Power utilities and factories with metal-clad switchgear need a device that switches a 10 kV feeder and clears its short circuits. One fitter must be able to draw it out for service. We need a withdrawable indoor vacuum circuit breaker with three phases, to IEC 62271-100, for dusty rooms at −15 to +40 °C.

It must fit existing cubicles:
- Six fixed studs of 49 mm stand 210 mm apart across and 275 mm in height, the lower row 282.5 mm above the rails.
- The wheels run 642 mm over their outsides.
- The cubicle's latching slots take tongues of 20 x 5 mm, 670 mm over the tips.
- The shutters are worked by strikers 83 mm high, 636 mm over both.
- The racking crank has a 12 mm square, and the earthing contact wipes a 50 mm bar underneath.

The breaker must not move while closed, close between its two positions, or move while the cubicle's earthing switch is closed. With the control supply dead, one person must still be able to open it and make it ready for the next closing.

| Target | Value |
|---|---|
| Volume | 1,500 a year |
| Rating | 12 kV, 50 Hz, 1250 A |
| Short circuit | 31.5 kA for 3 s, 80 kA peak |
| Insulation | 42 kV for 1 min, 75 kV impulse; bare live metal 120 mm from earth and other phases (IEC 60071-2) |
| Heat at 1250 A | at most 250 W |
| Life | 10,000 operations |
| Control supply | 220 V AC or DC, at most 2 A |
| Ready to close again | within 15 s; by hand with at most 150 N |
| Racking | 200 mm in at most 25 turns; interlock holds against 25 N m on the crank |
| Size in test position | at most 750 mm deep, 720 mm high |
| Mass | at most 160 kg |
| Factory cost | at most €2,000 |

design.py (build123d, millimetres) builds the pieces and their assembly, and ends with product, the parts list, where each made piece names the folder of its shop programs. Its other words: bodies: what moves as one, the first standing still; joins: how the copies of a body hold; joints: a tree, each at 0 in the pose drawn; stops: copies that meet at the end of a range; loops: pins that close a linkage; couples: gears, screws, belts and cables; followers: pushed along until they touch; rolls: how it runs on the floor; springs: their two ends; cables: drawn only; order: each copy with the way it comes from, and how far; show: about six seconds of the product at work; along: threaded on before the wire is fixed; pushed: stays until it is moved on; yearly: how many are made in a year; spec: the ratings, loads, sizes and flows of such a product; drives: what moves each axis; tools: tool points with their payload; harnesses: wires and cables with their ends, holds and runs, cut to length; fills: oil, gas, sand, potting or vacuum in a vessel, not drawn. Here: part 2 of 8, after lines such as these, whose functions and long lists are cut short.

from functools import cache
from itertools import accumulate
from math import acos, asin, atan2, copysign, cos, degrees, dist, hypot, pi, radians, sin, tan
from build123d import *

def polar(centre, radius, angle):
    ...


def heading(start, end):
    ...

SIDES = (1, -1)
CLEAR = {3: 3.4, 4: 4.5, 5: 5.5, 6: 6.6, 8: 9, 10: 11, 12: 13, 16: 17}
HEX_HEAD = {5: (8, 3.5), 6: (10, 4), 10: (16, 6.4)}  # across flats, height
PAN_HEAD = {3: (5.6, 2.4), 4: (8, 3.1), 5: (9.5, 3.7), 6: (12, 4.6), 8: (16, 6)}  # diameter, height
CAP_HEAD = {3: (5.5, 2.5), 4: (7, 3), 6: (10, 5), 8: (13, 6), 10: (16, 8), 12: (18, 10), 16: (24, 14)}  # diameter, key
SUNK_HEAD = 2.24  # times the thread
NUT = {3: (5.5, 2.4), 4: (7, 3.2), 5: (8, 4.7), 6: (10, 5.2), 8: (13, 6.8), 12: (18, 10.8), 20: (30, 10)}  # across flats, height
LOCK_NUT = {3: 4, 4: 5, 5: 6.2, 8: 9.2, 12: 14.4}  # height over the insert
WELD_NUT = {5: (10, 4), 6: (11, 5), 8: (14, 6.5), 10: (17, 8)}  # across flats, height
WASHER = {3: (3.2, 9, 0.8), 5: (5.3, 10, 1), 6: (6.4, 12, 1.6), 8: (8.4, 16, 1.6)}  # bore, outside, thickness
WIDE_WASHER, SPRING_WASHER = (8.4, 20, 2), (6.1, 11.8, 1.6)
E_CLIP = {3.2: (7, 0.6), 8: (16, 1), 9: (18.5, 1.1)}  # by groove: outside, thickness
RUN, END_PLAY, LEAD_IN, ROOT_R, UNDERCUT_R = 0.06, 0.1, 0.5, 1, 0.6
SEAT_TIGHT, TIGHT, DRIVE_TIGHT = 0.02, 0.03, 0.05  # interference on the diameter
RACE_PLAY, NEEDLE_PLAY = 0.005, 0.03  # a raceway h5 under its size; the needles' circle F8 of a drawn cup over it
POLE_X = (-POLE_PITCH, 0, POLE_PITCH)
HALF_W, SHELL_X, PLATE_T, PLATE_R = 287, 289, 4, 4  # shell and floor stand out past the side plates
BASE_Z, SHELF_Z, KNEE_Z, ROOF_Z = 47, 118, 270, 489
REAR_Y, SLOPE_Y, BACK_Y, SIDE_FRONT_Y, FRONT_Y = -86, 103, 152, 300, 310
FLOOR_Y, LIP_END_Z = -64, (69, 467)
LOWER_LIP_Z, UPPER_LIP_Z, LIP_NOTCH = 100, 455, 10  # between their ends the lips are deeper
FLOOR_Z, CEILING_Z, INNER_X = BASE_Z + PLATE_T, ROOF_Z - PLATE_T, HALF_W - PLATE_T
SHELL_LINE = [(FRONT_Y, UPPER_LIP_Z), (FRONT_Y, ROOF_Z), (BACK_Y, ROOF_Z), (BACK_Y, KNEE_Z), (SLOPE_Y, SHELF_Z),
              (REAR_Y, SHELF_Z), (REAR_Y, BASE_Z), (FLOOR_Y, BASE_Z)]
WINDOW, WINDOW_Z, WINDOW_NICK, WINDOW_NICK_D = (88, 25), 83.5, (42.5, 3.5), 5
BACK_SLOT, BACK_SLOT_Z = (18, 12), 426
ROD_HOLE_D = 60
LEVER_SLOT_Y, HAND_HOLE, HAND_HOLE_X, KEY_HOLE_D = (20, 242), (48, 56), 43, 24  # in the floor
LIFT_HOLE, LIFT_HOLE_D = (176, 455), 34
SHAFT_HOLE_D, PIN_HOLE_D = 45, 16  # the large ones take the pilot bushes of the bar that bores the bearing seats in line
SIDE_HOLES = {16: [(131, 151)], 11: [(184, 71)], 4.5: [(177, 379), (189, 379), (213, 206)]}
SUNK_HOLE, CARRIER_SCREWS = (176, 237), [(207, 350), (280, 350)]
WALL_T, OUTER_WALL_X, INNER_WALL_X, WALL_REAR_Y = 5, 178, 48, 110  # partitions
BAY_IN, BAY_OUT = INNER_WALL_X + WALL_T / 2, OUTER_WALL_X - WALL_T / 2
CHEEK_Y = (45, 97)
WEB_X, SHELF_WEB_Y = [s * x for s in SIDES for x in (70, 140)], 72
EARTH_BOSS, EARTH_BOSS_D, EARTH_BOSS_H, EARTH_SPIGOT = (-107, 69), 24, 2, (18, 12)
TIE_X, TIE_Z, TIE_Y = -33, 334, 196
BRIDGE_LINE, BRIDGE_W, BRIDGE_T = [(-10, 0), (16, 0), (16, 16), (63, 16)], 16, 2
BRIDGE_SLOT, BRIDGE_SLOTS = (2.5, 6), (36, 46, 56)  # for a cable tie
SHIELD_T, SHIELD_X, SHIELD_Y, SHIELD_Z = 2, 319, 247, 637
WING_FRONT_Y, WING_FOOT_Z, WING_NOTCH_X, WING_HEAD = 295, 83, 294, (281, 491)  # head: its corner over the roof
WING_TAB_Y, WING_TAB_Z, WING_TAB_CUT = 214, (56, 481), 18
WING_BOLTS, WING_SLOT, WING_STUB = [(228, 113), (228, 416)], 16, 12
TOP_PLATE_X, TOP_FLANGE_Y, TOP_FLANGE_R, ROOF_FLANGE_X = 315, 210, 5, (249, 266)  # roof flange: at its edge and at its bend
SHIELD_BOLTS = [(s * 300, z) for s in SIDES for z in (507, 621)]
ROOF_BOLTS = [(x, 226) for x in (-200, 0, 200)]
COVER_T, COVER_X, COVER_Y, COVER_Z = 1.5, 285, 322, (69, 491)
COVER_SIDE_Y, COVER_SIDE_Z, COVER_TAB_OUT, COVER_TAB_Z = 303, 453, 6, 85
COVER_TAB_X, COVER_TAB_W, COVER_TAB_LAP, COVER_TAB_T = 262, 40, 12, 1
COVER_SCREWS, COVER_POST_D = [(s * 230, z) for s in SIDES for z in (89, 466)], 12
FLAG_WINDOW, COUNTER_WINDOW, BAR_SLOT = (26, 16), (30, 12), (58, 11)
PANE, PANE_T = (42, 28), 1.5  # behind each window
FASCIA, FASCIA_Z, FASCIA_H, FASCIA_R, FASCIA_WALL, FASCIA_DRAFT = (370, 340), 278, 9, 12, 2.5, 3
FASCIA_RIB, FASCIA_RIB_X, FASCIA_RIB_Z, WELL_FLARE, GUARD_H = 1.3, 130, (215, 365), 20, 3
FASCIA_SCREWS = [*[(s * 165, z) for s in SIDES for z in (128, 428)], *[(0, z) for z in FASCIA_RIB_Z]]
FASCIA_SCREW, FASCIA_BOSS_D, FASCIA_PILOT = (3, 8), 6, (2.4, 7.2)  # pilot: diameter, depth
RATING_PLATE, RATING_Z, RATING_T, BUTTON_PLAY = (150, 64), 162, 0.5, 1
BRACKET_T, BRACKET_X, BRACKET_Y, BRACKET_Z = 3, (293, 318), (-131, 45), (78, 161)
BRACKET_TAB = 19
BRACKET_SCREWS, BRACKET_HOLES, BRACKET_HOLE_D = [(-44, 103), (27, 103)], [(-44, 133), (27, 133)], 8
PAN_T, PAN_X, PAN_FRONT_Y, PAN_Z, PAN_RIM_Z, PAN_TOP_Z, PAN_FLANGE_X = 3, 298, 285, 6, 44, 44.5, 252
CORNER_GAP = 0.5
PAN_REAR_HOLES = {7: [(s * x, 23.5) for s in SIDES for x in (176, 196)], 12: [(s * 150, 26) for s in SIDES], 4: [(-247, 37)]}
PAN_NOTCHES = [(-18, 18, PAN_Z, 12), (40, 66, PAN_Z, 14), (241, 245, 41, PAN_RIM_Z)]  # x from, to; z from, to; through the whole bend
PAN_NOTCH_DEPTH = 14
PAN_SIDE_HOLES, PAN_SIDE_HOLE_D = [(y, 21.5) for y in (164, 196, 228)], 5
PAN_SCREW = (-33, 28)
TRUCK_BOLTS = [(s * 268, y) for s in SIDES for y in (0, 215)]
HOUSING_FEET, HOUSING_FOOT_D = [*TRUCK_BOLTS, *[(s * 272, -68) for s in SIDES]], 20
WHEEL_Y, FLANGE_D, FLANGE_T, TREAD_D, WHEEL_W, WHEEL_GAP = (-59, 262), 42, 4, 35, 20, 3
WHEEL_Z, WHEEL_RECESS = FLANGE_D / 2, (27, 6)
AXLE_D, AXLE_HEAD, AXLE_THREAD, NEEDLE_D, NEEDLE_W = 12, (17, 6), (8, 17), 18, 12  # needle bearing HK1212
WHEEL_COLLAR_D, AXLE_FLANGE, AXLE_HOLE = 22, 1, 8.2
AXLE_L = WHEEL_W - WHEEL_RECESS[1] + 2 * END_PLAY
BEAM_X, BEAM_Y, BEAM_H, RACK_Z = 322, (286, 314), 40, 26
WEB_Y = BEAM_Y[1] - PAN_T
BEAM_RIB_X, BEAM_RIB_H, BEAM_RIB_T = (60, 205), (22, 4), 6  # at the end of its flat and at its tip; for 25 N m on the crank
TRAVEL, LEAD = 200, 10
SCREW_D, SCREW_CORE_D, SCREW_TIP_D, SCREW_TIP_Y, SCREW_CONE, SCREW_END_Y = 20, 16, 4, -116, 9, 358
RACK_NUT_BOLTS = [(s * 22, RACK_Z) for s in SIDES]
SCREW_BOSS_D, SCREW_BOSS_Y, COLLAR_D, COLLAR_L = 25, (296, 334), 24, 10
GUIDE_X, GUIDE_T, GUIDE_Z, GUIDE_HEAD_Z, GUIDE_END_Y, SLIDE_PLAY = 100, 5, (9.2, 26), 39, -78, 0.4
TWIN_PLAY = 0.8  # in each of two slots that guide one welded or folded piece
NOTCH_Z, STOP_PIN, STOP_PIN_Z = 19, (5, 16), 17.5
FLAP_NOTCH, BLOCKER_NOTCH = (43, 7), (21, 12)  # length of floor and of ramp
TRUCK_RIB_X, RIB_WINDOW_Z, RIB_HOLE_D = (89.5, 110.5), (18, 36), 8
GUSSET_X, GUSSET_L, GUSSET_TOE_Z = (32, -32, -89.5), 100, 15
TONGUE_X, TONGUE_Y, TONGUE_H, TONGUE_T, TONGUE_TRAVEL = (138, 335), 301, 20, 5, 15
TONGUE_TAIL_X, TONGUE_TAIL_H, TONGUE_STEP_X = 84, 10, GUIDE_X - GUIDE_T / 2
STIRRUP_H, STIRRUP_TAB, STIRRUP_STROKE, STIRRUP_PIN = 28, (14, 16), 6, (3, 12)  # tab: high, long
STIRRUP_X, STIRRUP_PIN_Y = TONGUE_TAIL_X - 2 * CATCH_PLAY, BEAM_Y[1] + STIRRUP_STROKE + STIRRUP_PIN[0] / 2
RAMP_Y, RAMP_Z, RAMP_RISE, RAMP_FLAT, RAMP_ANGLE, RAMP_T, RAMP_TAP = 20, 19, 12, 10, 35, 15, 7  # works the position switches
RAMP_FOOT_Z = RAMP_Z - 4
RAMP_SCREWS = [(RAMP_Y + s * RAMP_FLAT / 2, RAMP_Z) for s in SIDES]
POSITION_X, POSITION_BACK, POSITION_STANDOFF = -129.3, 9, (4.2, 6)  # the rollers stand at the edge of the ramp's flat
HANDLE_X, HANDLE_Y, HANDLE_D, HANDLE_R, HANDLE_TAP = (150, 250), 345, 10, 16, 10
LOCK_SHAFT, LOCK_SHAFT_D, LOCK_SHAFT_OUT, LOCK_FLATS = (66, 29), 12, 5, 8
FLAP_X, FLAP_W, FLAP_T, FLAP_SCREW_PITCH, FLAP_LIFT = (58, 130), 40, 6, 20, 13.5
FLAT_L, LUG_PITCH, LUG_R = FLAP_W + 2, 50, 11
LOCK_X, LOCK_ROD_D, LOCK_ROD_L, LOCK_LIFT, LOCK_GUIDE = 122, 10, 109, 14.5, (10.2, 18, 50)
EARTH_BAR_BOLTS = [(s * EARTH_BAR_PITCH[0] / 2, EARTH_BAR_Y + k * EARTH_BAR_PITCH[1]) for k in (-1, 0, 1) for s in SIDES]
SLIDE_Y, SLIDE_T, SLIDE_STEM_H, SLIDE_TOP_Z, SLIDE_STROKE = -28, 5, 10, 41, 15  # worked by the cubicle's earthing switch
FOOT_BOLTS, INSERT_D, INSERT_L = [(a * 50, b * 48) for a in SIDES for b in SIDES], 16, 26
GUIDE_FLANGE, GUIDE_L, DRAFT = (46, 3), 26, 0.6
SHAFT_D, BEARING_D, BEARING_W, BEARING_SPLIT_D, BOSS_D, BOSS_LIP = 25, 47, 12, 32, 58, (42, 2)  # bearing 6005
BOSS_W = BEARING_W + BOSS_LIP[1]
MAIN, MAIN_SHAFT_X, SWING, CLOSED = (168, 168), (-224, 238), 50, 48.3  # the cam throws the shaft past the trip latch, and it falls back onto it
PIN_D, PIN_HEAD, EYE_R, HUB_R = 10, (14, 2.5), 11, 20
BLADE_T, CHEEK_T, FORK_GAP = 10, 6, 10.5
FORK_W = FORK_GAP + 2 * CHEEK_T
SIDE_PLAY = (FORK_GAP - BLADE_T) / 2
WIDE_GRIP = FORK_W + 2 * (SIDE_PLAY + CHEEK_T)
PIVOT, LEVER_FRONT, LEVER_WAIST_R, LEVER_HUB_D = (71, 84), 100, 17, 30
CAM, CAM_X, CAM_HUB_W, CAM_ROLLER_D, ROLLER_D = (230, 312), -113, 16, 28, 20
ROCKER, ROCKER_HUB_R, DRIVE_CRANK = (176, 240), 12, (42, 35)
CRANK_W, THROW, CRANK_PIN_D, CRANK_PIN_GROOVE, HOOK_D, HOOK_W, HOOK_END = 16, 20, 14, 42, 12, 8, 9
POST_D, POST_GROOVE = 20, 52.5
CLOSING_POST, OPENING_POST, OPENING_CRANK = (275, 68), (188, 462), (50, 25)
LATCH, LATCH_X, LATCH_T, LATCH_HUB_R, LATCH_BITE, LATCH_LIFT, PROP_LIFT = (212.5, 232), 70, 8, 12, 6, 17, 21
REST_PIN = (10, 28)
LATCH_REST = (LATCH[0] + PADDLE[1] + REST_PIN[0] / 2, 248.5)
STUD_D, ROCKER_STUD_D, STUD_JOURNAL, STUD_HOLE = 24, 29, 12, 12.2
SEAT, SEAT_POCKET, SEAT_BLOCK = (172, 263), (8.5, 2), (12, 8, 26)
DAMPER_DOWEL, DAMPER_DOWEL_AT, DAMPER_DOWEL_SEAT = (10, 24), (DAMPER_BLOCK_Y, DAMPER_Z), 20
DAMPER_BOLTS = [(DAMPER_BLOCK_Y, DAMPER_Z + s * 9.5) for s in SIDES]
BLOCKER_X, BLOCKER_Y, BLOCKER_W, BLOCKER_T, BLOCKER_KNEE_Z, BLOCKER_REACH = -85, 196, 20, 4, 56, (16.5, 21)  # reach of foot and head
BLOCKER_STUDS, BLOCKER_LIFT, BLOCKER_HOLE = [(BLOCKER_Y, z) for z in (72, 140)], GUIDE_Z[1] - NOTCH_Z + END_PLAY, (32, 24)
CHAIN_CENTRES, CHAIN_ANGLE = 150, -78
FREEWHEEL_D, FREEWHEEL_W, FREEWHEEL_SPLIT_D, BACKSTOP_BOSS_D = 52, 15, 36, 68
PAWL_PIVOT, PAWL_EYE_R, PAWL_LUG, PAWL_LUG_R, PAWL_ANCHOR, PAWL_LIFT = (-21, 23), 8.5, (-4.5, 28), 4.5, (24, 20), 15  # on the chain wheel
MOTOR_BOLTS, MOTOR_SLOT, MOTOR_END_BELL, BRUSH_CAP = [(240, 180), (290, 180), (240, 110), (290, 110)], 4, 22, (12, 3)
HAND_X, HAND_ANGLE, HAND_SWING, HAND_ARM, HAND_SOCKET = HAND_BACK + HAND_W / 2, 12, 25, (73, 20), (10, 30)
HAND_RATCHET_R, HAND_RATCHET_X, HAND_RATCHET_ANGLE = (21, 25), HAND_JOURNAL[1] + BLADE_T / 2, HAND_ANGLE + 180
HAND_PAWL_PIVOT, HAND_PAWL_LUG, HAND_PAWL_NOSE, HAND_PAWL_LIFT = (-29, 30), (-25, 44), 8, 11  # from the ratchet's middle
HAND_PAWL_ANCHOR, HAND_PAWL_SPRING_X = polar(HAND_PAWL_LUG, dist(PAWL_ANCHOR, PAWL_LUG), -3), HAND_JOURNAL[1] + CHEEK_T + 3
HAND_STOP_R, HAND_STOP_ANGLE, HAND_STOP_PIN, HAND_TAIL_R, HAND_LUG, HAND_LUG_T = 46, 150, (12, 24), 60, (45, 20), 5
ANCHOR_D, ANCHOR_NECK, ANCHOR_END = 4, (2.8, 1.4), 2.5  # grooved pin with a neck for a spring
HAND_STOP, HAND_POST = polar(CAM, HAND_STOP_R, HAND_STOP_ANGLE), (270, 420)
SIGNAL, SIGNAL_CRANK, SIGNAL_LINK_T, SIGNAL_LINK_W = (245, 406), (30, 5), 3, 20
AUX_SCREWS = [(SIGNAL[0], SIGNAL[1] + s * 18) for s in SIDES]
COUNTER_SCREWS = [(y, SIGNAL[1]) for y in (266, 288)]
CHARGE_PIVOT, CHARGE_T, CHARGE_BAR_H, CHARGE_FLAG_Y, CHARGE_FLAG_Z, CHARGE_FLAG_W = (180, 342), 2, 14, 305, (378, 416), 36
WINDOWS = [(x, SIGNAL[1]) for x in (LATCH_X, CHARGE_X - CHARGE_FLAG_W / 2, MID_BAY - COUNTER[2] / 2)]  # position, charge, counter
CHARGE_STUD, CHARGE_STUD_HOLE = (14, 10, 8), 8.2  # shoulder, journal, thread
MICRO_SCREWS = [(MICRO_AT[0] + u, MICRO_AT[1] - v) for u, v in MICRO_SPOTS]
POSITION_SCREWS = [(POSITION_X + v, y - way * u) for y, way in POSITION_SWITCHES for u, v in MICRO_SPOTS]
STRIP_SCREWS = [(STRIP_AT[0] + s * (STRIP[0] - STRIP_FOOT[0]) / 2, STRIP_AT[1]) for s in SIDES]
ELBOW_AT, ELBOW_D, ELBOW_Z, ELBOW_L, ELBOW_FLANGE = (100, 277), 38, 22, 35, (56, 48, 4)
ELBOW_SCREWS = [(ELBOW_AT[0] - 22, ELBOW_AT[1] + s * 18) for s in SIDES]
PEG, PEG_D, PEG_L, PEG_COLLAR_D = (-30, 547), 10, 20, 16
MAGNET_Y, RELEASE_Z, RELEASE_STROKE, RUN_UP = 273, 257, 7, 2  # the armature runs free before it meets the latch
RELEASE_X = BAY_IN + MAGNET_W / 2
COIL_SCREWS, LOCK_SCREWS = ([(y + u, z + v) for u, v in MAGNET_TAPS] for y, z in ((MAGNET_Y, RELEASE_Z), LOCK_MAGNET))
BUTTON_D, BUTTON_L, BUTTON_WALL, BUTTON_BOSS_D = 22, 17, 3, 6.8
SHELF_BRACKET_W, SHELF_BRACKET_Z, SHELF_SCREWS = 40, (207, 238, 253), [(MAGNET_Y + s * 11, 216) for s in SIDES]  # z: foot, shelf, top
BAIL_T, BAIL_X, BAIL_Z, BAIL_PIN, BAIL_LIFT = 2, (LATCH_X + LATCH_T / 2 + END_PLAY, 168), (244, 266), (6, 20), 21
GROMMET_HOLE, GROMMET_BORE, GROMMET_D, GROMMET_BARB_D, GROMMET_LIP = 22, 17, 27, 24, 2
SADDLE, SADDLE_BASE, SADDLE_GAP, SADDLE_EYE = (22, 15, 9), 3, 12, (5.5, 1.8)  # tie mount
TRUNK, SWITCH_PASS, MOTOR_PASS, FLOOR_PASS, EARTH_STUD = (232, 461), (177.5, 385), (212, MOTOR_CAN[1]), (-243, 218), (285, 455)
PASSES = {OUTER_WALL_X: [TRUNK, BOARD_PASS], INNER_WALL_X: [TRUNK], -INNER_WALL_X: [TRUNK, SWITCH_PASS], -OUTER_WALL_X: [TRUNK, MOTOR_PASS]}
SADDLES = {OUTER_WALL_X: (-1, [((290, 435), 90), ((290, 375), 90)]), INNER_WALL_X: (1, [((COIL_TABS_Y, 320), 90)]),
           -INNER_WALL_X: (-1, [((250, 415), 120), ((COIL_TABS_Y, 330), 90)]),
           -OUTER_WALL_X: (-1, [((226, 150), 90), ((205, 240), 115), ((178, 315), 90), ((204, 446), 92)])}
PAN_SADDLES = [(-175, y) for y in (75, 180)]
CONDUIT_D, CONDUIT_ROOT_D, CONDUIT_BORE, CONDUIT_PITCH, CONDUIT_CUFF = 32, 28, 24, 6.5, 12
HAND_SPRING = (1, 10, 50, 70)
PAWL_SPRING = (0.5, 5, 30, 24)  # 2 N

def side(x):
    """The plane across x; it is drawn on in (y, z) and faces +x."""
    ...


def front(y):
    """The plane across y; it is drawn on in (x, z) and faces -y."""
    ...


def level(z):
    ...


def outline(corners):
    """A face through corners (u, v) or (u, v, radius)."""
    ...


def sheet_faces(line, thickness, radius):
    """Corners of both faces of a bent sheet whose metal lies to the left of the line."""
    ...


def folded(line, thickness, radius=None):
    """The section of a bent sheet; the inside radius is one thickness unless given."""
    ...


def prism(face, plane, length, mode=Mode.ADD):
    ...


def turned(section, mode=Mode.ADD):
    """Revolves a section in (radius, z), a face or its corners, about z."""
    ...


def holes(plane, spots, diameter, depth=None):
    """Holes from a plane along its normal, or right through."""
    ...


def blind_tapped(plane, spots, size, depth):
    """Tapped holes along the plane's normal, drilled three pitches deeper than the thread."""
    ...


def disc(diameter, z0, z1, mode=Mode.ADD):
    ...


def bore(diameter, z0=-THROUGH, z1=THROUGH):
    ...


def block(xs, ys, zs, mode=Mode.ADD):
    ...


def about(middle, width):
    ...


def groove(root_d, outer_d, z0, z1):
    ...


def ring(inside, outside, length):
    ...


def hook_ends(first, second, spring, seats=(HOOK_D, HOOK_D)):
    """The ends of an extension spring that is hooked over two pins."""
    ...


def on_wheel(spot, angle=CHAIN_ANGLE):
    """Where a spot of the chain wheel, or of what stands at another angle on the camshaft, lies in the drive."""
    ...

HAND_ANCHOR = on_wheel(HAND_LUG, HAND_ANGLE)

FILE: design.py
HAND_ENDS = hook_ends(HAND_ANCHOR, HAND_POST, HAND_SPRING, (ANCHOR_NECK[0], ANCHOR_NECK[0]))
PAWL_ENDS = hook_ends(on_wheel(PAWL_ANCHOR), on_wheel(PAWL_LUG), PAWL_SPRING, (ANCHOR_NECK[0], ANCHOR_NECK[0]))
HAND_PAWL_AT, *HAND_PAWL_PINS = (on_wheel(spot, HAND_RATCHET_ANGLE) for spot in (HAND_PAWL_PIVOT, HAND_PAWL_ANCHOR, HAND_PAWL_LUG))
HAND_PAWL_ENDS = hook_ends(*HAND_PAWL_PINS, PAWL_SPRING, (ANCHOR_NECK[0], ANCHOR_NECK[0]))


# ================================================================ standard parts
def shank(d, length):
    tip = d / 10
    turned([(0, 0), (0, -length), (d / 2 - tip, -length), (d / 2, tip - length), (d / 2, 0)])


def hexagon(flats, z0, z1, mode=Mode.ADD):
    with BuildSketch(level(z0)) as sketch:
        RegularPolygon(flats / 2, 6, major_radius=False)
    extrude(sketch.sketch, amount=z1 - z0, mode=mode)


def hex_head(flats, z0, z1):
    hexagon(flats, z0, z1)
    turned([(flats / 2 - 0.2, z1), (flats * 0.6, z1), (flats * 0.6, z1 - flats / 14)], Mode.SUBTRACT)


@cache
def make_hex_bolt(d, length):
    with BuildPart() as part:
        hex_head(HEX_HEAD[d][0], 0, HEX_HEAD[d][1])
        shank(d, length)
    return part.part


@cache
def make_cap_screw(d, length):
    with BuildPart() as part:
        disc(CAP_HEAD[d][0], 0, d)
        hexagon(CAP_HEAD[d][1], d / 2, d, Mode.SUBTRACT)
        shank(d, length)
    return part.part


@cache
def make_pan_screw(d, length):
    head, high = PAN_HEAD[d]
    with BuildPart() as part:
        turned([(0, 0), (head / 2, 0), (head / 2, high, high * 0.7), (0, high)])
        with BuildSketch(level(high)):
            Rectangle(d, d / 5)
            Rectangle(d / 5, d)
        extrude(amount=-high / 2, mode=Mode.SUBTRACT)
        shank(d, length)
    return part.part


@cache
def make_sunk_screw(d, length):
    with BuildPart() as part:
        turned([(0, 0), (0, -SUNK_HEAD * d / 2), (SUNK_HEAD * d / 2, 0)])
        shank(d, length)
        hexagon(d * 0.625, -d / 2, 0, Mode.SUBTRACT)
    return part.part


@cache
def make_set_screw(d, length):
    with BuildPart() as part:
        shank(d, length)
        hexagon(d / 2, -d / 2, 0, Mode.SUBTRACT)
    return part.part


@cache
def make_nut(d, high=None):
    with BuildPart() as part:
        hex_head(NUT[d][0], 0, high or NUT[d][1])
        bore(d)
    return part.part


@cache
def make_lock_nut(d):
    (flats, high), top = NUT[d], LOCK_NUT[d]
    with BuildPart() as part:
        add(make_nut(d))
        turned([(d / 2, high), (0.42 * flats, high), (0.4 * flats, top), (d / 2, top)])
    return part.part


@cache
def make_weld_nut(d):
    with BuildPart() as part:
        hex_head(WELD_NUT[d][0], 0, WELD_NUT[d][1])
        bore(d)
    return part.part


@cache
def make_washer(sizes):
    return ring(*sizes)


def make_spring_washer():
    """Drawn pressed flat."""
    _, outside, thickness = SPRING_WASHER
    with BuildPart() as part:
        add(ring(*SPRING_WASHER))
        with Locations(Location((outside / 2, 0, thickness / 2), (30, 0, 0))):
            Box(outside * 0.6, LEAD_IN, outside, mode=Mode.SUBTRACT)
    return part.part


@cache
def make_e_clip(root):
    outside, thickness = E_CLIP[root]
    with BuildPart() as part:
        with BuildSketch():
            Circle(outside / 2)
            Circle(root / 2, mode=Mode.SUBTRACT)
            Rectangle(outside, root * 0.82, align=(Align.MIN, Align.CENTER), mode=Mode.SUBTRACT)
        extrude(amount=thickness)
    return part.part


@cache
def make_spring_pin(d, length):
    with BuildPart() as part:
        disc(d, *about(0, length))
        chamfer(part.edges().filter_by(GeomType.CIRCLE), min(LEAD_IN, d / 8))
        bore(d * 0.6)
    return part.part


@cache
def make_dowel(d, length):
    with BuildPart() as part:
        disc(d, 0, length)
        chamfer(part.edges().filter_by(GeomType.CIRCLE), d / 10)
    return part.part


@cache
def make_anchor_pin(length):
    """Its neck lies at the origin."""
    with BuildPart() as part:
        disc(ANCHOR_D, ANCHOR_END - length, ANCHOR_END)
        chamfer(part.edges().filter_by(GeomType.CIRCLE), ANCHOR_D / 10)
        groove(ANCHOR_NECK[0], ANCHOR_D, *about(0, ANCHOR_NECK[1]))
    return part.part


def make_bearing_inner():
    return ring(SHAFT_D, BEARING_SPLIT_D, BEARING_W)


def make_bearing_outer():
    return ring(BEARING_SPLIT_D + RUN, BEARING_D, BEARING_W)


def make_freewheel_inner():
    return ring(SHAFT_D, FREEWHEEL_SPLIT_D, FREEWHEEL_W)


def make_freewheel_outer():
    return ring(FREEWHEEL_SPLIT_D + RUN, FREEWHEEL_D, FREEWHEEL_W)


def make_needle_bearing():
    return ring(AXLE_D + NEEDLE_PLAY, NEEDLE_D, NEEDLE_W)


@cache
def make_standoff(sizes):
    return ring(3, *sizes)


@cache
def make_grommet(panel):
    """Pushed in from +z, its tapered lip first."""
    (back, face), r = about(0, panel), GROMMET_HOLE / 2
    with BuildPart() as part:
        turned([(0, back - GROMMET_LIP), (r - LEAD_IN, back - GROMMET_LIP), (GROMMET_BARB_D / 2, back), (r, back), (r, face), (GROMMET_D / 2, face),
                (GROMMET_D / 2, face + GROMMET_LIP, 1), (0, face + GROMMET_LIP)])
        bore(GROMMET_BORE)
    return part.part


def make_tie_mount():
    """The bundle runs along y, over the screw's head; the tie goes through both cheeks."""
    long, wide, high = SADDLE
    with BuildPart() as part:
        block(about(0, long), about(0, wide), (0, high))
        chamfer(part.edges().filter_by(Axis.X).group_by(Axis.Z)[-1], SADDLE_BASE)
        block(about(0, SADDLE_GAP), about(0, wide), (SADDLE_BASE, high), Mode.SUBTRACT)
        block(about(0, long), about(0, SADDLE_EYE[0]), about(2 * SADDLE_BASE, SADDLE_EYE[1]), Mode.SUBTRACT)
        bore(CLEAR[4])
    return part.part


# ================================================================ housing
def outboard(x):
    return 1 if x >= 0 else -1


POLE_BOLTS = [(x + u, v) for x in POLE_X for u, v in FOOT_BOLTS]


def lip_notches(zs):
    for s in SIDES:
        block((s * SHELL_X, s * (SHELL_X - LIP_NOTCH)), (FRONT_Y - PLATE_T, FRONT_Y), zs, Mode.SUBTRACT)


def make_housing_shell():
    with BuildPart() as part:
        prism(folded(SHELL_LINE, PLATE_T, PLATE_R), side(-SHELL_X), 2 * SHELL_X)
        lip_notches((UPPER_LIP_Z, LIP_END_Z[1]))
        with BuildSketch(front(REAR_Y)):
            with Locations(*[(x, WINDOW_Z) for x in POLE_X]):
                Rectangle(*WINDOW)
                with Locations(*[(s * WINDOW_NICK[0], WINDOW_NICK[1]) for s in SIDES]):
                    Circle(WINDOW_NICK_D / 2)
            with Locations(EARTH_BOSS):
                Circle(EARTH_SPIGOT[0] / 2)
        extrude(amount=-PLATE_T, mode=Mode.SUBTRACT)
        with BuildSketch(front(BACK_Y)):
            with Locations(*[(x, BACK_SLOT_Z) for x in POLE_X]):
                SlotOverall(*BACK_SLOT, rotation=90)
            with Locations((TIE_X, TIE_Z)):
                Circle(CLEAR[8] / 2)
        extrude(amount=-PLATE_T, mode=Mode.SUBTRACT)
        holes(level(SHELF_Z), [(x, 0) for x in POLE_X], ROD_HOLE_D, -PLATE_T)
        holes(level(SHELF_Z), POLE_BOLTS, CLEAR[10], -PLATE_T)
        for spots, diameter in (([(TIE_X, TIE_Y)], CLEAR[8]), (ROOF_BOLTS, CLEAR[5]), ([ELBOW_AT], CONDUIT_BORE), (ELBOW_SCREWS, 4)):
            holes(level(ROOF_Z), spots, diameter, -PLATE_T)
    return part.part


def make_housing_floor():
    with BuildPart() as part:
        prism(folded([(FLOOR_Y, BASE_Z), (FRONT_Y, BASE_Z), (FRONT_Y, LOWER_LIP_Z)], PLATE_T, PLATE_R), side(-SHELL_X), 2 * SHELL_X)
        lip_notches((LIP_END_Z[0], LOWER_LIP_Z))
        with BuildSketch(level(BASE_Z)):
            with Locations(*[(x, sum(LEVER_SLOT_Y) / 2) for x in POLE_X]):
                Rectangle(FORK_W + 2 * SIDE_PLAY, LEVER_SLOT_Y[1] - LEVER_SLOT_Y[0])
            with Locations(*[(x, (WALL_REAR_Y + LEVER_SLOT_Y[1]) / 2) for x in POLE_X]):
                Rectangle(WIDE_GRIP, LEVER_SLOT_Y[1] - WALL_REAR_Y)
            with Locations(*[(x - outboard(x) * HAND_HOLE_X, 0) for x in POLE_X]):
                RectangleRounded(*HAND_HOLE, PLATE_R)
            with Locations((BLOCKER_X + BLOCKER_T - BLOCKER_HOLE[0] / 2, MAIN[0])):
                RectangleRounded(*BLOCKER_HOLE, PLATE_R)
        extrude(amount=PLATE_T, mode=Mode.SUBTRACT)
        for spots, diameter in ((POLE_BOLTS, KEY_HOLE_D), (TRUCK_BOLTS, CLEAR[10]), ([(x, 0) for x in POLE_X], 6), ([(LOCK_X, MAIN[0])], CLEAR[10]),
                                ([FLOOR_PASS], GROMMET_HOLE)):
            holes(level(BASE_Z), spots, diameter, PLATE_T)
    return part.part


def side_plate(hand):
    """Fills the end of the shell; the outer face lies on x = 0."""
    inside = sheet_faces(SHELL_LINE, PLATE_T, PLATE_R)[1][2:-1]
    with BuildPart() as part:
        prism(outline([(SIDE_FRONT_Y, CEILING_Z), *inside, (FRONT_Y - PLATE_T, FLOOR_Z, PLATE_R), (FRONT_Y - PLATE_T, LIP_END_Z[0]),
                       (SIDE_FRONT_Y, LIP_END_Z[0])]), side(0), -hand * PLATE_T)
        for diameter, spots in (*SIDE_HOLES.items(), (LIFT_HOLE_D, [LIFT_HOLE]), (SHAFT_HOLE_D, [MAIN]), (PIN_HOLE_D, [PIVOT]),
                                (CLEAR[6], WING_BOLTS), (CLEAR[8], BRACKET_SCREWS)):
            holes(side(0), spots, diameter)
        with Locations(*[Plane((0, y, z), z_dir=(hand, 0, 0)) for y, z in (SUNK_HOLE, *CARRIER_SCREWS)]):
            CounterSinkHole(CLEAR[4] / 2, SUNK_HEAD * 2, PLATE_T, counter_sink_angle=90)
        if hand < 0:
            holes(side(0), [CAM], SHAFT_HOLE_D)  # boring bar and camshaft go in here
    return part.part


def make_control_side_plate():
    return side_plate(1)


def make_drive_side_plate():
    return side_plate(-1)


def saddle_spots(x):
    return [spot for spot, _ in SADDLES[x][1]]


def partition(x, drilling, rotor_slot=False):
    knee, foot = sheet_faces(SHELL_LINE, PLATE_T, PLATE_R)[1][3:5]
    heel_z = foot[1] + (WALL_REAR_Y - foot[0]) * tan(radians(heading(foot, knee)))
    edge = FRONT_Y - PLATE_T
    with BuildPart() as part:
        prism(outline([(WALL_REAR_Y, FLOOR_Z), (edge, FLOOR_Z, PLATE_R), (edge, CEILING_Z, PLATE_R), (BACK_Y + PLATE_T, CEILING_Z, PLATE_R),
                       knee, (WALL_REAR_Y, heel_z)]), side(-WALL_T / 2), WALL_T)
        for spots, diameter in (([MAIN], BOSS_D), (PASSES[x], GROMMET_HOLE), (saddle_spots(x), 4), *drilling):
            holes(side(0), spots, diameter)
        if rotor_slot:
            block(about(0, WALL_T), (SIGNAL[0], edge), about(SIGNAL[1], CLEAR[12]), Mode.SUBTRACT)
    return part.part


def make_switch_partition():
    return partition(OUTER_WALL_X, [([OPENING_POST], POST_D), ([SIGNAL], CLEAR[12]), (AUX_SCREWS + COIL_SCREWS, CLEAR[4]),
                                    ([EARTH_STUD, *SHELF_SCREWS], 5), ([LATCH], BAIL_PIN[0] - SEAT_TIGHT),
                                    ([DAMPER_DOWEL_AT], DAMPER_DOWEL[0] - SEAT_TIGHT)], rotor_slot=True)


def make_trip_partition():
    return partition(INNER_WALL_X, [([LATCH], STUD_HOLE), (COIL_SCREWS + COUNTER_SCREWS, CLEAR[4]), (DAMPER_BOLTS + [SIGNAL], CLEAR[8]),
                                    ([LATCH_REST], REST_PIN[0] - TIGHT), ([CAM], SHAFT_HOLE_D)])


def make_motor_partition():
    """The motor slides in its slots to set the chain's slack, the microswitch in its wide holes to set where the motor stops."""
    with BuildPart() as part:
        add(partition(-INNER_WALL_X, [([CAM], BOSS_D), ([CLOSING_POST], POST_D), ([LATCH, ROCKER], STUD_HOLE), (COIL_SCREWS + LOCK_SCREWS, CLEAR[4]),
                                      ([CHARGE_PIVOT, *BLOCKER_STUDS], CHARGE_STUD_HOLE), (MICRO_SCREWS, CLEAR[5]), ([LATCH_REST], REST_PIN[0] - TIGHT)]))
        with BuildSketch(side(0)):
            with Locations(*[polar(spot, MOTOR_SLOT / 4, CHAIN_ANGLE) for spot in MOTOR_BOLTS]):
                SlotCenterToCenter(MOTOR_SLOT, CLEAR[6], rotation=CHAIN_ANGLE)
        extrude(amount=WALL_T, both=True, mode=Mode.SUBTRACT)
    return part.part


def make_chain_partition():
    return partition(-OUTER_WALL_X, [([CAM], BACKSTOP_BOSS_D), ([CLOSING_POST], POST_D), ([HAND_STOP], HAND_STOP_PIN[0]),
                                     ([HAND_POST], ANCHOR_D - DRIVE_TIGHT), (STRIP_SCREWS, 4)])


def make_bearing_boss():
    with BuildPart() as part:
        disc(BOSS_D, *about(0, BOSS_W))
        bore(BEARING_D - SEAT_TIGHT, BOSS_W / 2 - BEARING_W, BOSS_W / 2)
        bore(BOSS_LIP[0])
    return part.part


def make_backstop_boss():
    """Holds the freewheel that bears the camshaft and keeps it from running back."""
    return ring(FREEWHEEL_D - TIGHT, BACKSTOP_BOSS_D, FREEWHEEL_W)


def make_lever_stop():
    with BuildPart() as part:
        disc(HAND_STOP_PIN[0], 0, HAND_STOP_PIN[1])
    return part.part


def make_shelf_web():
    """Takes the pole bolts' pull in a short circuit down to the floor."""
    rear, top = REAR_Y + PLATE_T, SHELF_Z - PLATE_T
    with BuildPart() as part:
        prism(outline([(rear, FLOOR_Z, PLATE_R), (SHELF_WEB_Y, FLOOR_Z), (SHELF_WEB_Y, top), (rear, top, PLATE_R)]), side(-PLATE_T / 2), PLATE_T)
    return part.part


def make_lever_cheek():
    with BuildPart() as part:
        block(about(0, CHEEK_T), CHEEK_Y, (FLOOR_Z, SHELF_Z - PLATE_T))
        holes(side(0), [PIVOT], PIN_D)
    return part.part


def hook_pin(diameter, seat_z):
    """A pin with a neck in which a spring's hook lies."""
    low, high = about(seat_z, HOOK_W)
    r, flank = diameter / 2, (diameter - HOOK_D) / 4
    with BuildPart() as part:
        turned([(0, 0), (r - LEAD_IN, 0), (r, LEAD_IN), (r, low - flank), (HOOK_D / 2, low), (HOOK_D / 2, high), (r, high + flank),
                (r, seat_z + HOOK_END), (0, seat_z + HOOK_END)])
    return part.part


def make_spring_post():
    return hook_pin(POST_D, POST_GROOVE)


def make_earthing_boss():
    with BuildPart() as part:
        disc(EARTH_BOSS_D, 0, EARTH_BOSS_H)
        chamfer(part.edges().sort_by(Axis.Z)[-1], LEAD_IN)
        disc(EARTH_SPIGOT[0], -EARTH_SPIGOT[1], 0)
        bore(12)
    return part.part


def make_cover_post():
    return ring(6, COVER_POST_D, COVER_Y - COVER_T - FRONT_Y)


def make_housing_foot():
    return ring(CLEAR[10], HOUSING_FOOT_D, BASE_Z - PAN_TOP_Z)


def make_rod_guide():
    return ring(*LOCK_GUIDE)


def make_spring_seat():
    wide, deep, long = SEAT_BLOCK
    with BuildPart() as part:
        block((BAY_IN - LATCH_X, BAY_IN - LATCH_X + long), about(0, wide), (SEAT_POCKET[1] - deep, SEAT_POCKET[1]))
        bore(SEAT_POCKET[0], 0, SEAT_POCKET[1])
    return part.part


def make_harness_bridge():
    with BuildPart() as part:
        prism(folded(BRIDGE_LINE, BRIDGE_T), front(BRIDGE_W / 2), BRIDGE_W)
        bore(CLEAR[8])
        with BuildSketch(level(BRIDGE_LINE[-1][1])):
            with Locations(*[(x, 0) for x in BRIDGE_SLOTS]):
                Rectangle(*BRIDGE_SLOT)
        extrude(amount=BRIDGE_T, mode=Mode.SUBTRACT)
    return part.part


# ================================================================ shield, cover, shutter brackets
def make_control_side_wing():
    low, high = WING_TAB_Z
    deep = (WING_TAB_Y, WING_FRONT_Y)
    line = [(HALF_W + SHIELD_T, WING_TAB_Y), (HALF_W + SHIELD_T, SHIELD_Y), (SHIELD_X, SHIELD_Y), (SHIELD_X, WING_FRONT_Y)]
    with BuildPart() as part:
        prism(folded(line, SHIELD_T), level(low), SHIELD_Z - low)
        block((HALF_W, WING_NOTCH_X), deep, (high, SHIELD_Z), Mode.SUBTRACT)
        block((WING_HEAD[0], WING_NOTCH_X), (SHIELD_Y, SHIELD_Y + SHIELD_T), (WING_HEAD[1], SHIELD_Z))
        block((HALF_W + WING_STUB, SHIELD_X), deep, (low, WING_FOOT_Z), Mode.SUBTRACT)
        chamfer(part.edges().filter_by(Axis.X).group_by(Axis.Y)[0], WING_TAB_CUT)
        with BuildSketch(side(HALF_W)):
            with Locations(*WING_BOLTS):
                SlotOverall(WING_SLOT, CLEAR[6], rotation=90)
        extrude(amount=SHIELD_T, mode=Mode.SUBTRACT)
        holes(front(SHIELD_Y), SHIELD_BOLTS[:2], CLEAR[6], -SHIELD_T)
    return part.part


def make_drive_side_wing():
    return mirror(make_control_side_wing(), Plane.YZ)


def make_top_plate():
    line = [(TOP_FLANGE_Y, ROOF_Z), (SHIELD_Y, ROOF_Z), (SHIELD_Y, SHIELD_Z), (TOP_FLANGE_Y, SHIELD_Z)]
    (tip, root), bend = ROOF_FLANGE_X, 2 * SHIELD_T
    offcut = [(tip, TOP_FLANGE_Y), (TOP_PLATE_X, TOP_FLANGE_Y), (TOP_PLATE_X, SHIELD_Y), (root, SHIELD_Y), (root, SHIELD_Y - bend)]
    with BuildPart() as part:
        prism(folded(line, SHIELD_T), side(-TOP_PLATE_X), 2 * TOP_PLATE_X)
        fillet(part.edges().filter_by(Axis.Z).group_by(Axis.Z)[-1], TOP_FLANGE_R)
        for s in SIDES:
            prism(outline([(s * x, y) for x, y in offcut]), level(ROOF_Z), bend, Mode.SUBTRACT)
            block((s * root, s * WING_HEAD[0]), (TOP_FLANGE_Y, SHIELD_Y), (ROOF_Z, ROOF_Z + bend + SHIELD_T), Mode.SUBTRACT)
        holes(front(SHIELD_Y), [*SHIELD_BOLTS, PEG], CLEAR[6], SHIELD_T)
        holes(level(ROOF_Z), ROOF_BOLTS, CLEAR[5], SHIELD_T)
    return part.part


def cover_windows():
    """In (x, z): for both flags, the counter and the charging bar"""
    with BuildSketch() as sketch:
        with Locations(*WINDOWS[:2]):
            RectangleRounded(*FLAG_WINDOW, COVER_T)
        with Locations(WINDOWS[2]):
            RectangleRounded(*COUNTER_WINDOW, COVER_T)
        with Locations((HAND_X, CAM[1])):
            SlotOverall(*BAR_SLOT, rotation=90)
    return sketch.sketch


BUTTONS = [(s * RELEASE_X, RELEASE_Z) for s in SIDES]


def make_front_cover():
    low, high = COVER_Z
    flat = COVER_X - 2 * COVER_T
    rim_y = FRONT_Y + CORNER_GAP
    with BuildPart() as part:
        prism(folded([(rim_y, low), (COVER_Y, low), (COVER_Y, high), (COVER_SIDE_Y, high)], COVER_T), side(-flat), 2 * flat)
        prism(folded([(COVER_X, COVER_SIDE_Y), (COVER_X, COVER_Y), (-COVER_X, COVER_Y), (-COVER_X, COVER_SIDE_Y)], COVER_T),
              level(low + 2 * COVER_T), high - low - 4 * COVER_T)
        block((-COVER_X, COVER_X), (COVER_SIDE_Y, rim_y), (COVER_SIDE_Z, high - 2 * COVER_T), Mode.SUBTRACT)
        prism(cover_windows(), front(COVER_Y), COVER_T, Mode.SUBTRACT)
        for spots, diameter in ((BUTTONS, BUTTON_D + 2 * BUTTON_PLAY), (COVER_SCREWS, CLEAR[6]), (FASCIA_SCREWS, CLEAR[3])):
            holes(front(COVER_Y), spots, diameter, COVER_T)
    return part.part


def make_cover_tab():
    """The cover is lifted off by two of these."""
    line = [(COVER_Y + COVER_TAB_OUT, COVER_TAB_Z), (COVER_Y, COVER_TAB_Z), (COVER_Y, COVER_TAB_Z - COVER_TAB_LAP)]
    with BuildPart() as part:
        prism(folded(line, COVER_TAB_T), side(-COVER_TAB_W / 2), COVER_TAB_W)
        fillet(part.edges().filter_by(Axis.Z).group_by(Axis.Y)[-1], COVER_T)
    return part.part


def fascia_wells(wall):
    """Funnels that lead down to the cover's windows, and sleeves that guard the buttons, so much wider than their openings."""
    with BuildPart() as part:
        for window in cover_windows().mirror(Plane.YZ).faces():
            extrude(Face(window.outer_wire().offset_2d(END_PLAY + wall)), amount=FASCIA_H, dir=(0, 0, 1), taper=-WELL_FLARE)
        with BuildSketch() as sleeves:
            with Locations(*BUTTONS):
                Circle(BUTTON_D / 2 + BUTTON_PLAY + wall)
        extrude(sleeves.sketch, amount=FASCIA_H + (0 if wall else GUARD_H), taper=-FASCIA_DRAFT)
    return part.part

def make_fascia():
    """As the operator sees it: its x runs against the breaker's, its back lies on z = 0."""
    inside, ceiling = [size - 2 * FASCIA_WALL for size in FASCIA], FASCIA_H - FASCIA_WALL
    with BuildPart() as hollow:
        with BuildSketch():
            with Locations((0, FASCIA_Z)):
                RectangleRounded(*inside, FASCIA_R - FASCIA_WALL)
        extrude(amount=ceiling, taper=FASCIA_DRAFT)
        add(fascia_wells(FASCIA_WALL), mode=Mode.SUBTRACT)
        with BuildSketch():
            with Locations(*[(s * FASCIA_RIB_X, FASCIA_Z) for s in SIDES]):
                Rectangle(FASCIA_RIB, FASCIA[1])
            with Locations(*[(0, z) for z in FASCIA_RIB_Z]):
                Rectangle(FASCIA[0], FASCIA_RIB)
            with Locations(*FASCIA_SCREWS):
                Circle(FASCIA_BOSS_D / 2)
        extrude(amount=FASCIA_H, taper=-DRAFT, mode=Mode.SUBTRACT)
        fillet(hollow.edges(Select.LAST).filter_by_position(Axis.Z, 1, ceiling - 1), ROOT_R)
        fillet(hollow.edges().group_by(Axis.Z)[-1], FASCIA_WALL / 4)
    with BuildPart() as part:
        with BuildSketch():
            with Locations((0, FASCIA_Z)):
                RectangleRounded(*FASCIA, FASCIA_R)
        extrude(amount=FASCIA_H, taper=FASCIA_DRAFT)
        fillet(part.edges().group_by(Axis.Z)[-1], 1.25 * FASCIA_WALL)
        with BuildSketch(level(FASCIA_H)):
            with Locations(*BUTTONS):
                Circle(BUTTON_D / 2 + BUTTON_PLAY + GUARD_H)
        extrude(amount=GUARD_H, taper=FASCIA_DRAFT)
        fillet(part.edges(Select.LAST).filter_by(GeomType.CIRCLE), ROOT_R)
        with BuildSketch(level(FASCIA_H)):
            with Locations((0, RATING_Z)):
                RectangleRounded(*[size + 2 * CORNER_GAP for size in RATING_PLATE], PLATE_R + CORNER_GAP)
        extrude(amount=-RATING_T, mode=Mode.SUBTRACT)
        fillet(part.edges(Select.LAST).group_by(Axis.Z)[0], RATING_T - END_PLAY)
        add([hollow.part, fascia_wells(0)], mode=Mode.SUBTRACT)
        holes(level(0), FASCIA_SCREWS, *FASCIA_PILOT)
    return part.part


def make_rating_plate():
    with BuildPart() as part:
        with BuildSketch():
            RectangleRounded(*RATING_PLATE, PLATE_R)
        extrude(amount=RATING_T)
    return part.part


def make_window_pane():
    with BuildPart() as part:
        with BuildSketch():
            RectangleRounded(*PANE, PLATE_R)
        extrude(amount=PANE_T)
    return part.part


def make_control_side_bracket():
    (web, tip), (rear, fore), (low, high) = BRACKET_X, BRACKET_Y, BRACKET_Z
    bend = 2 * BRACKET_T
    with BuildPart() as part:
        prism(folded([(tip, high), (web, high), (web, low), (tip, low)], BRACKET_T), front(fore), fore - rear)
        for line in ([(rear - bend, high + BRACKET_TAB), (rear - bend, high - BRACKET_T), (rear + 1, high - BRACKET_T)],
                     [(rear + 1, low + BRACKET_T), (rear - bend, low + BRACKET_T), (rear - bend, low - BRACKET_TAB)]):
            prism(folded(line, BRACKET_T), side(web + bend), tip - web - bend)
        corners = part.edges().filter_by(Axis.Y).group_by(Axis.Z)
        fillet(corners[0] + corners[-1], BRACKET_T)
        holes(side(0), BRACKET_SCREWS, CLEAR[8])
        holes(side(0), BRACKET_HOLES, BRACKET_HOLE_D)
    return part.part


def make_drive_side_bracket():
    return mirror(make_control_side_bracket(), Plane.YZ)


# ================================================================ truck
def slide_window(xs):
    block(xs, about(SLIDE_Y, SLIDE_T + SLIDE_PLAY), about(RACK_Z, SLIDE_STEM_H + SLIDE_PLAY), Mode.SUBTRACT)


def make_truck_pan():
    bend = 2 * PAN_T
    across = [(-PAN_FLANGE_X, PAN_TOP_Z), (-PAN_X, PAN_TOP_Z), (-PAN_X, PAN_Z), (PAN_X, PAN_Z), (PAN_X, PAN_TOP_Z), (PAN_FLANGE_X, PAN_TOP_Z)]
    along = [(REAR_Y, PAN_RIM_Z), (REAR_Y, PAN_Z), (PAN_FRONT_Y, PAN_Z), (PAN_FRONT_Y, PAN_RIM_Z)]
    with BuildPart() as part:
        prism(folded(across, PAN_T), front(PAN_FRONT_Y - bend), PAN_FRONT_Y - REAR_Y - 2 * bend)
        prism(folded(along, PAN_T), side(bend - PAN_X), 2 * (PAN_X - bend))
        for ys in ((REAR_Y, REAR_Y + PAN_T), (PAN_FRONT_Y - PAN_T, PAN_FRONT_Y)):
            block((-PAN_X, PAN_X), ys, (PAN_Z + bend, PAN_RIM_Z))
        for s in SIDES:
            block((s * PAN_X, s * (PAN_X - PAN_T)), (REAR_Y + PAN_T + CORNER_GAP, PAN_FRONT_Y - PAN_T - CORNER_GAP), (PAN_Z + bend, PAN_TOP_Z - bend))
        for x0, x1, z0, z1 in PAN_NOTCHES:
            block((x0, x1), (REAR_Y, REAR_Y + PAN_NOTCH_DEPTH), (z0, z1), Mode.SUBTRACT)
        for diameter, spots in (*PAN_REAR_HOLES.items(), (SCREW_CORE_D + 2, [(0, RACK_Z)]), (CLEAR[4], [PAN_SCREW])):
            holes(front(REAR_Y), spots, diameter, -PAN_T)
        holes(front(0), [LOCK_SHAFT], LOCK_SHAFT_D + SLIDE_PLAY)
        with BuildSketch(front(PAN_FRONT_Y)):
            with Locations((0, RACK_Z)):
                Circle(SCREW_D / 2 + 1)
            with Locations(*RACK_NUT_BOLTS):
                Circle(CLEAR[6] / 2)
        extrude(amount=PAN_T, mode=Mode.SUBTRACT)
        for s in SIDES:  # the guide bars slide on the floor
            block(about(s * GUIDE_X, GUIDE_T + TWIN_PLAY), (PAN_FRONT_Y - bend - PAN_T, PAN_FRONT_Y), (PAN_Z, GUIDE_Z[1] + SLIDE_PLAY / 2), Mode.SUBTRACT)
        holes(side(0), PAN_SIDE_HOLES, PAN_SIDE_HOLE_D)
        holes(side(0), [(y, WHEEL_Z) for y in WHEEL_Y], AXLE_HOLE)
        holes(level(PAN_Z), POSITION_SCREWS, POSITION_STANDOFF[0], PAN_T)
        holes(level(PAN_Z), PAN_SADDLES, 4, PAN_T)
        holes(level(PAN_TOP_Z), TRUCK_BOLTS, CLEAR[10], -PAN_T)
        holes(level(PAN_Z), TRUCK_BOLTS, KEY_HOLE_D, PAN_T)
        holes(level(PAN_Z), EARTH_BAR_BOLTS, CLEAR[6], PAN_T)
        slide_window((-PAN_X, PAN_T - PAN_X))
    return part.part


def make_truck_rib():
    """One stands on each side of the locking bar; their windows hold the flap against the racking screw's thrust."""
    rear, fore, floor = REAR_Y + PAN_T, PAN_FRONT_Y - PAN_T, PAN_Z + PAN_T
    with BuildPart() as part:
        prism(outline([(rear, floor, PAN_T), (fore, floor, PAN_T), (fore, PAN_RIM_Z), (rear, PAN_RIM_Z)]), side(-PAN_T / 2), PAN_T)
        block(about(0, PAN_T), about(MAIN[0], FLAP_W + 2 * SLIDE_PLAY), RIB_WINDOW_Z, Mode.SUBTRACT)
        holes(side(0), [(STOP_PIN_Y, STOP_PIN_Z)], RIB_HOLE_D)
    return part.part


def make_truck_gusset():
    fore, floor = PAN_FRONT_Y - PAN_T, PAN_Z + PAN_T
    with BuildPart() as part:
        prism(outline([(fore - GUSSET_L, floor), (fore, floor, PAN_T), (fore, PAN_RIM_Z), (fore - GUSSET_L, GUSSET_TOE_Z)]), side(-PAN_T / 2), PAN_T)
    return part.part


def make_shaft_lug():
    """Bears the interlock shaft beside the flap."""
    (x, z), floor, rib = LOCK_SHAFT, PAN_Z + PAN_T, TRUCK_RIB_X[0] - PAN_T / 2
    with BuildPart() as part:
        prism(outline([(x - LUG_R, floor), (rib, floor), (rib, z + LUG_R), (x - LUG_R, z + LUG_R, LUG_R)]), front(PAN_T / 2), PAN_T)
        holes(front(0), [LOCK_SHAFT], LOCK_SHAFT_D + SLIDE_PLAY)
    return part.part


def make_wheel():
    floor, seat = WHEEL_W - WHEEL_RECESS[1], (NEEDLE_D - TIGHT) / 2
    with BuildPart() as part:
        turned([(seat, 0), (FLANGE_D / 2, 0, 1), (FLANGE_D / 2, FLANGE_T - 1, 1), (TREAD_D / 2, FLANGE_T, 1), (TREAD_D / 2, WHEEL_W, 1.5),
                (WHEEL_RECESS[0] / 2, WHEEL_W), (WHEEL_RECESS[0] / 2, floor), (seat - 1, floor), (seat - 1, floor - 1), (seat, floor - 1)])
    return part.part


def make_wheel_axle():
    with BuildPart() as part:
        hex_head(AXLE_HEAD[0], AXLE_L, AXLE_L + AXLE_HEAD[1])
        disc(WHEEL_COLLAR_D, AXLE_L, AXLE_L + AXLE_FLANGE)
        disc(AXLE_D - RACE_PLAY, 0, AXLE_L)
        shank(*AXLE_THREAD)
    return part.part


def make_wheel_spacer():
    return ring(WASHER[8][0], WHEEL_COLLAR_D, WHEEL_GAP)


def make_crossbeam():
    (rear, face), (low, high), bend = BEAM_Y, about(RACK_Z, BEAM_H), 2 * PAN_T
    with BuildPart() as part:
        prism(folded([(rear, low), (face, low), (face, high), (rear, high)], PAN_T), side(bend - BEAM_X), 2 * (BEAM_X - bend))
        prism(folded([(BEAM_X, rear), (BEAM_X, face), (-BEAM_X, face), (-BEAM_X, rear)], PAN_T), level(low + bend), BEAM_H - 2 * bend)
        for zs in ((low, low + PAN_T), (high - PAN_T, high)):
            block(about(0, 2 * (BEAM_X - PAN_T - CORNER_GAP)), (rear, face - bend), zs)
        for s in SIDES:
            block((s * BEAM_X, s * (BEAM_X - PAN_T)), (rear, face - bend), (low, high))
        block((-BEAM_X, BEAM_X), about(TONGUE_Y, TONGUE_T + SLIDE_PLAY), about(RACK_Z, TONGUE_H + SLIDE_PLAY), Mode.SUBTRACT)
        with BuildSketch(front(face)):
            with Locations(*[(s * (x - TONGUE_TRAVEL / 2), RACK_Z) for s in SIDES for x in HANDLE_X]):
                SlotOverall(TONGUE_TRAVEL + HANDLE_D, HANDLE_D + SLIDE_PLAY)
            with Locations((0, RACK_Z)):
                Circle(SCREW_BOSS_D / 2)
            with Locations(*[(s * (STIRRUP_X - PAN_T / 2), RACK_Z) for s in SIDES]):
                Rectangle(PAN_T + TWIN_PLAY, STIRRUP_TAB[0] + SLIDE_PLAY)
        extrude(amount=PAN_T, mode=Mode.SUBTRACT)
    return part.part


def make_beam_rib():
    (flat, tip), (deep, low) = BEAM_RIB_X, BEAM_RIB_H
    with BuildPart() as part:
        prism(outline([(-tip, 0), (tip, 0), (tip, low, PAN_T), (flat, deep), (-flat, deep), (-tip, low, PAN_T)]), level(-BEAM_RIB_T / 2), BEAM_RIB_T)
    return part.part


def make_screw_boss():
    return ring(SCREW_CORE_D, SCREW_BOSS_D, SCREW_BOSS_Y[1] - SCREW_BOSS_Y[0])


STOP_PIN_Y = PAN_FRONT_Y - PAN_T - TRAVEL - STOP_PIN[0] / 2


def notched_bar(floor, ramp):
    """Guides the crossbeam; its notches mark the test and the service position."""
    low, high = GUIDE_Z
    notches = []
    for middle in (MAIN[0], MAIN[0] - TRAVEL):
        rear, fore = about(middle, floor)
        notches += [(fore + ramp, high), (fore, NOTCH_Z), (rear, NOTCH_Z), (rear - ramp, high)]
    with BuildPart() as part:
        prism(outline([(GUIDE_END_Y, low, PAN_T), (WEB_Y, low, PAN_T), (WEB_Y, GUIDE_HEAD_Z), (PAN_FRONT_Y, GUIDE_HEAD_Z), (PAN_FRONT_Y, high),
                       *notches, (GUIDE_END_Y, high, PAN_T)]), side(-GUIDE_T / 2), GUIDE_T)
        block(about(0, GUIDE_T), about(TONGUE_Y, TONGUE_T + SLIDE_PLAY), about(RACK_Z, TONGUE_TAIL_H + SLIDE_PLAY), Mode.SUBTRACT)
        holes(side(0), [(STOP_PIN_Y, STOP_PIN_Z)], STOP_PIN[0] - SEAT_TIGHT)
    return part.part


def make_locking_bar():
    """Lifts the interlock flap; while a closed breaker holds that down, it stops the truck."""
    return notched_bar(*FLAP_NOTCH)


def make_guide_bar():
    """Lifts the close blocker, and carries the ramp for the position switches."""
    with BuildPart() as part:
        add(notched_bar(*BLOCKER_NOTCH))
        holes(side(0), RAMP_SCREWS, CLEAR[4])
    return part.part


def make_switch_ramp():
    """Rides on a guide bar, from the test position's switch to the service position's."""
    top, foot = RAMP_FLAT / 2 + 1, RAMP_FLAT / 2 + 1 + (RAMP_RISE - PAN_T) / tan(radians(RAMP_ANGLE))
    half = [(0, foot), (-PAN_T, foot), (-RAMP_RISE, top, PAN_T)]
    with BuildPart() as part:
        prism(outline(half + [(x, -y, *bend) for x, y, *bend in half[::-1]]), level(RAMP_FOOT_Z - RAMP_Z), RAMP_T)
        blind_tapped(side(0), [(y - RAMP_Y, 0) for y, _ in RAMP_SCREWS], 4, -RAMP_TAP)
    return part.part
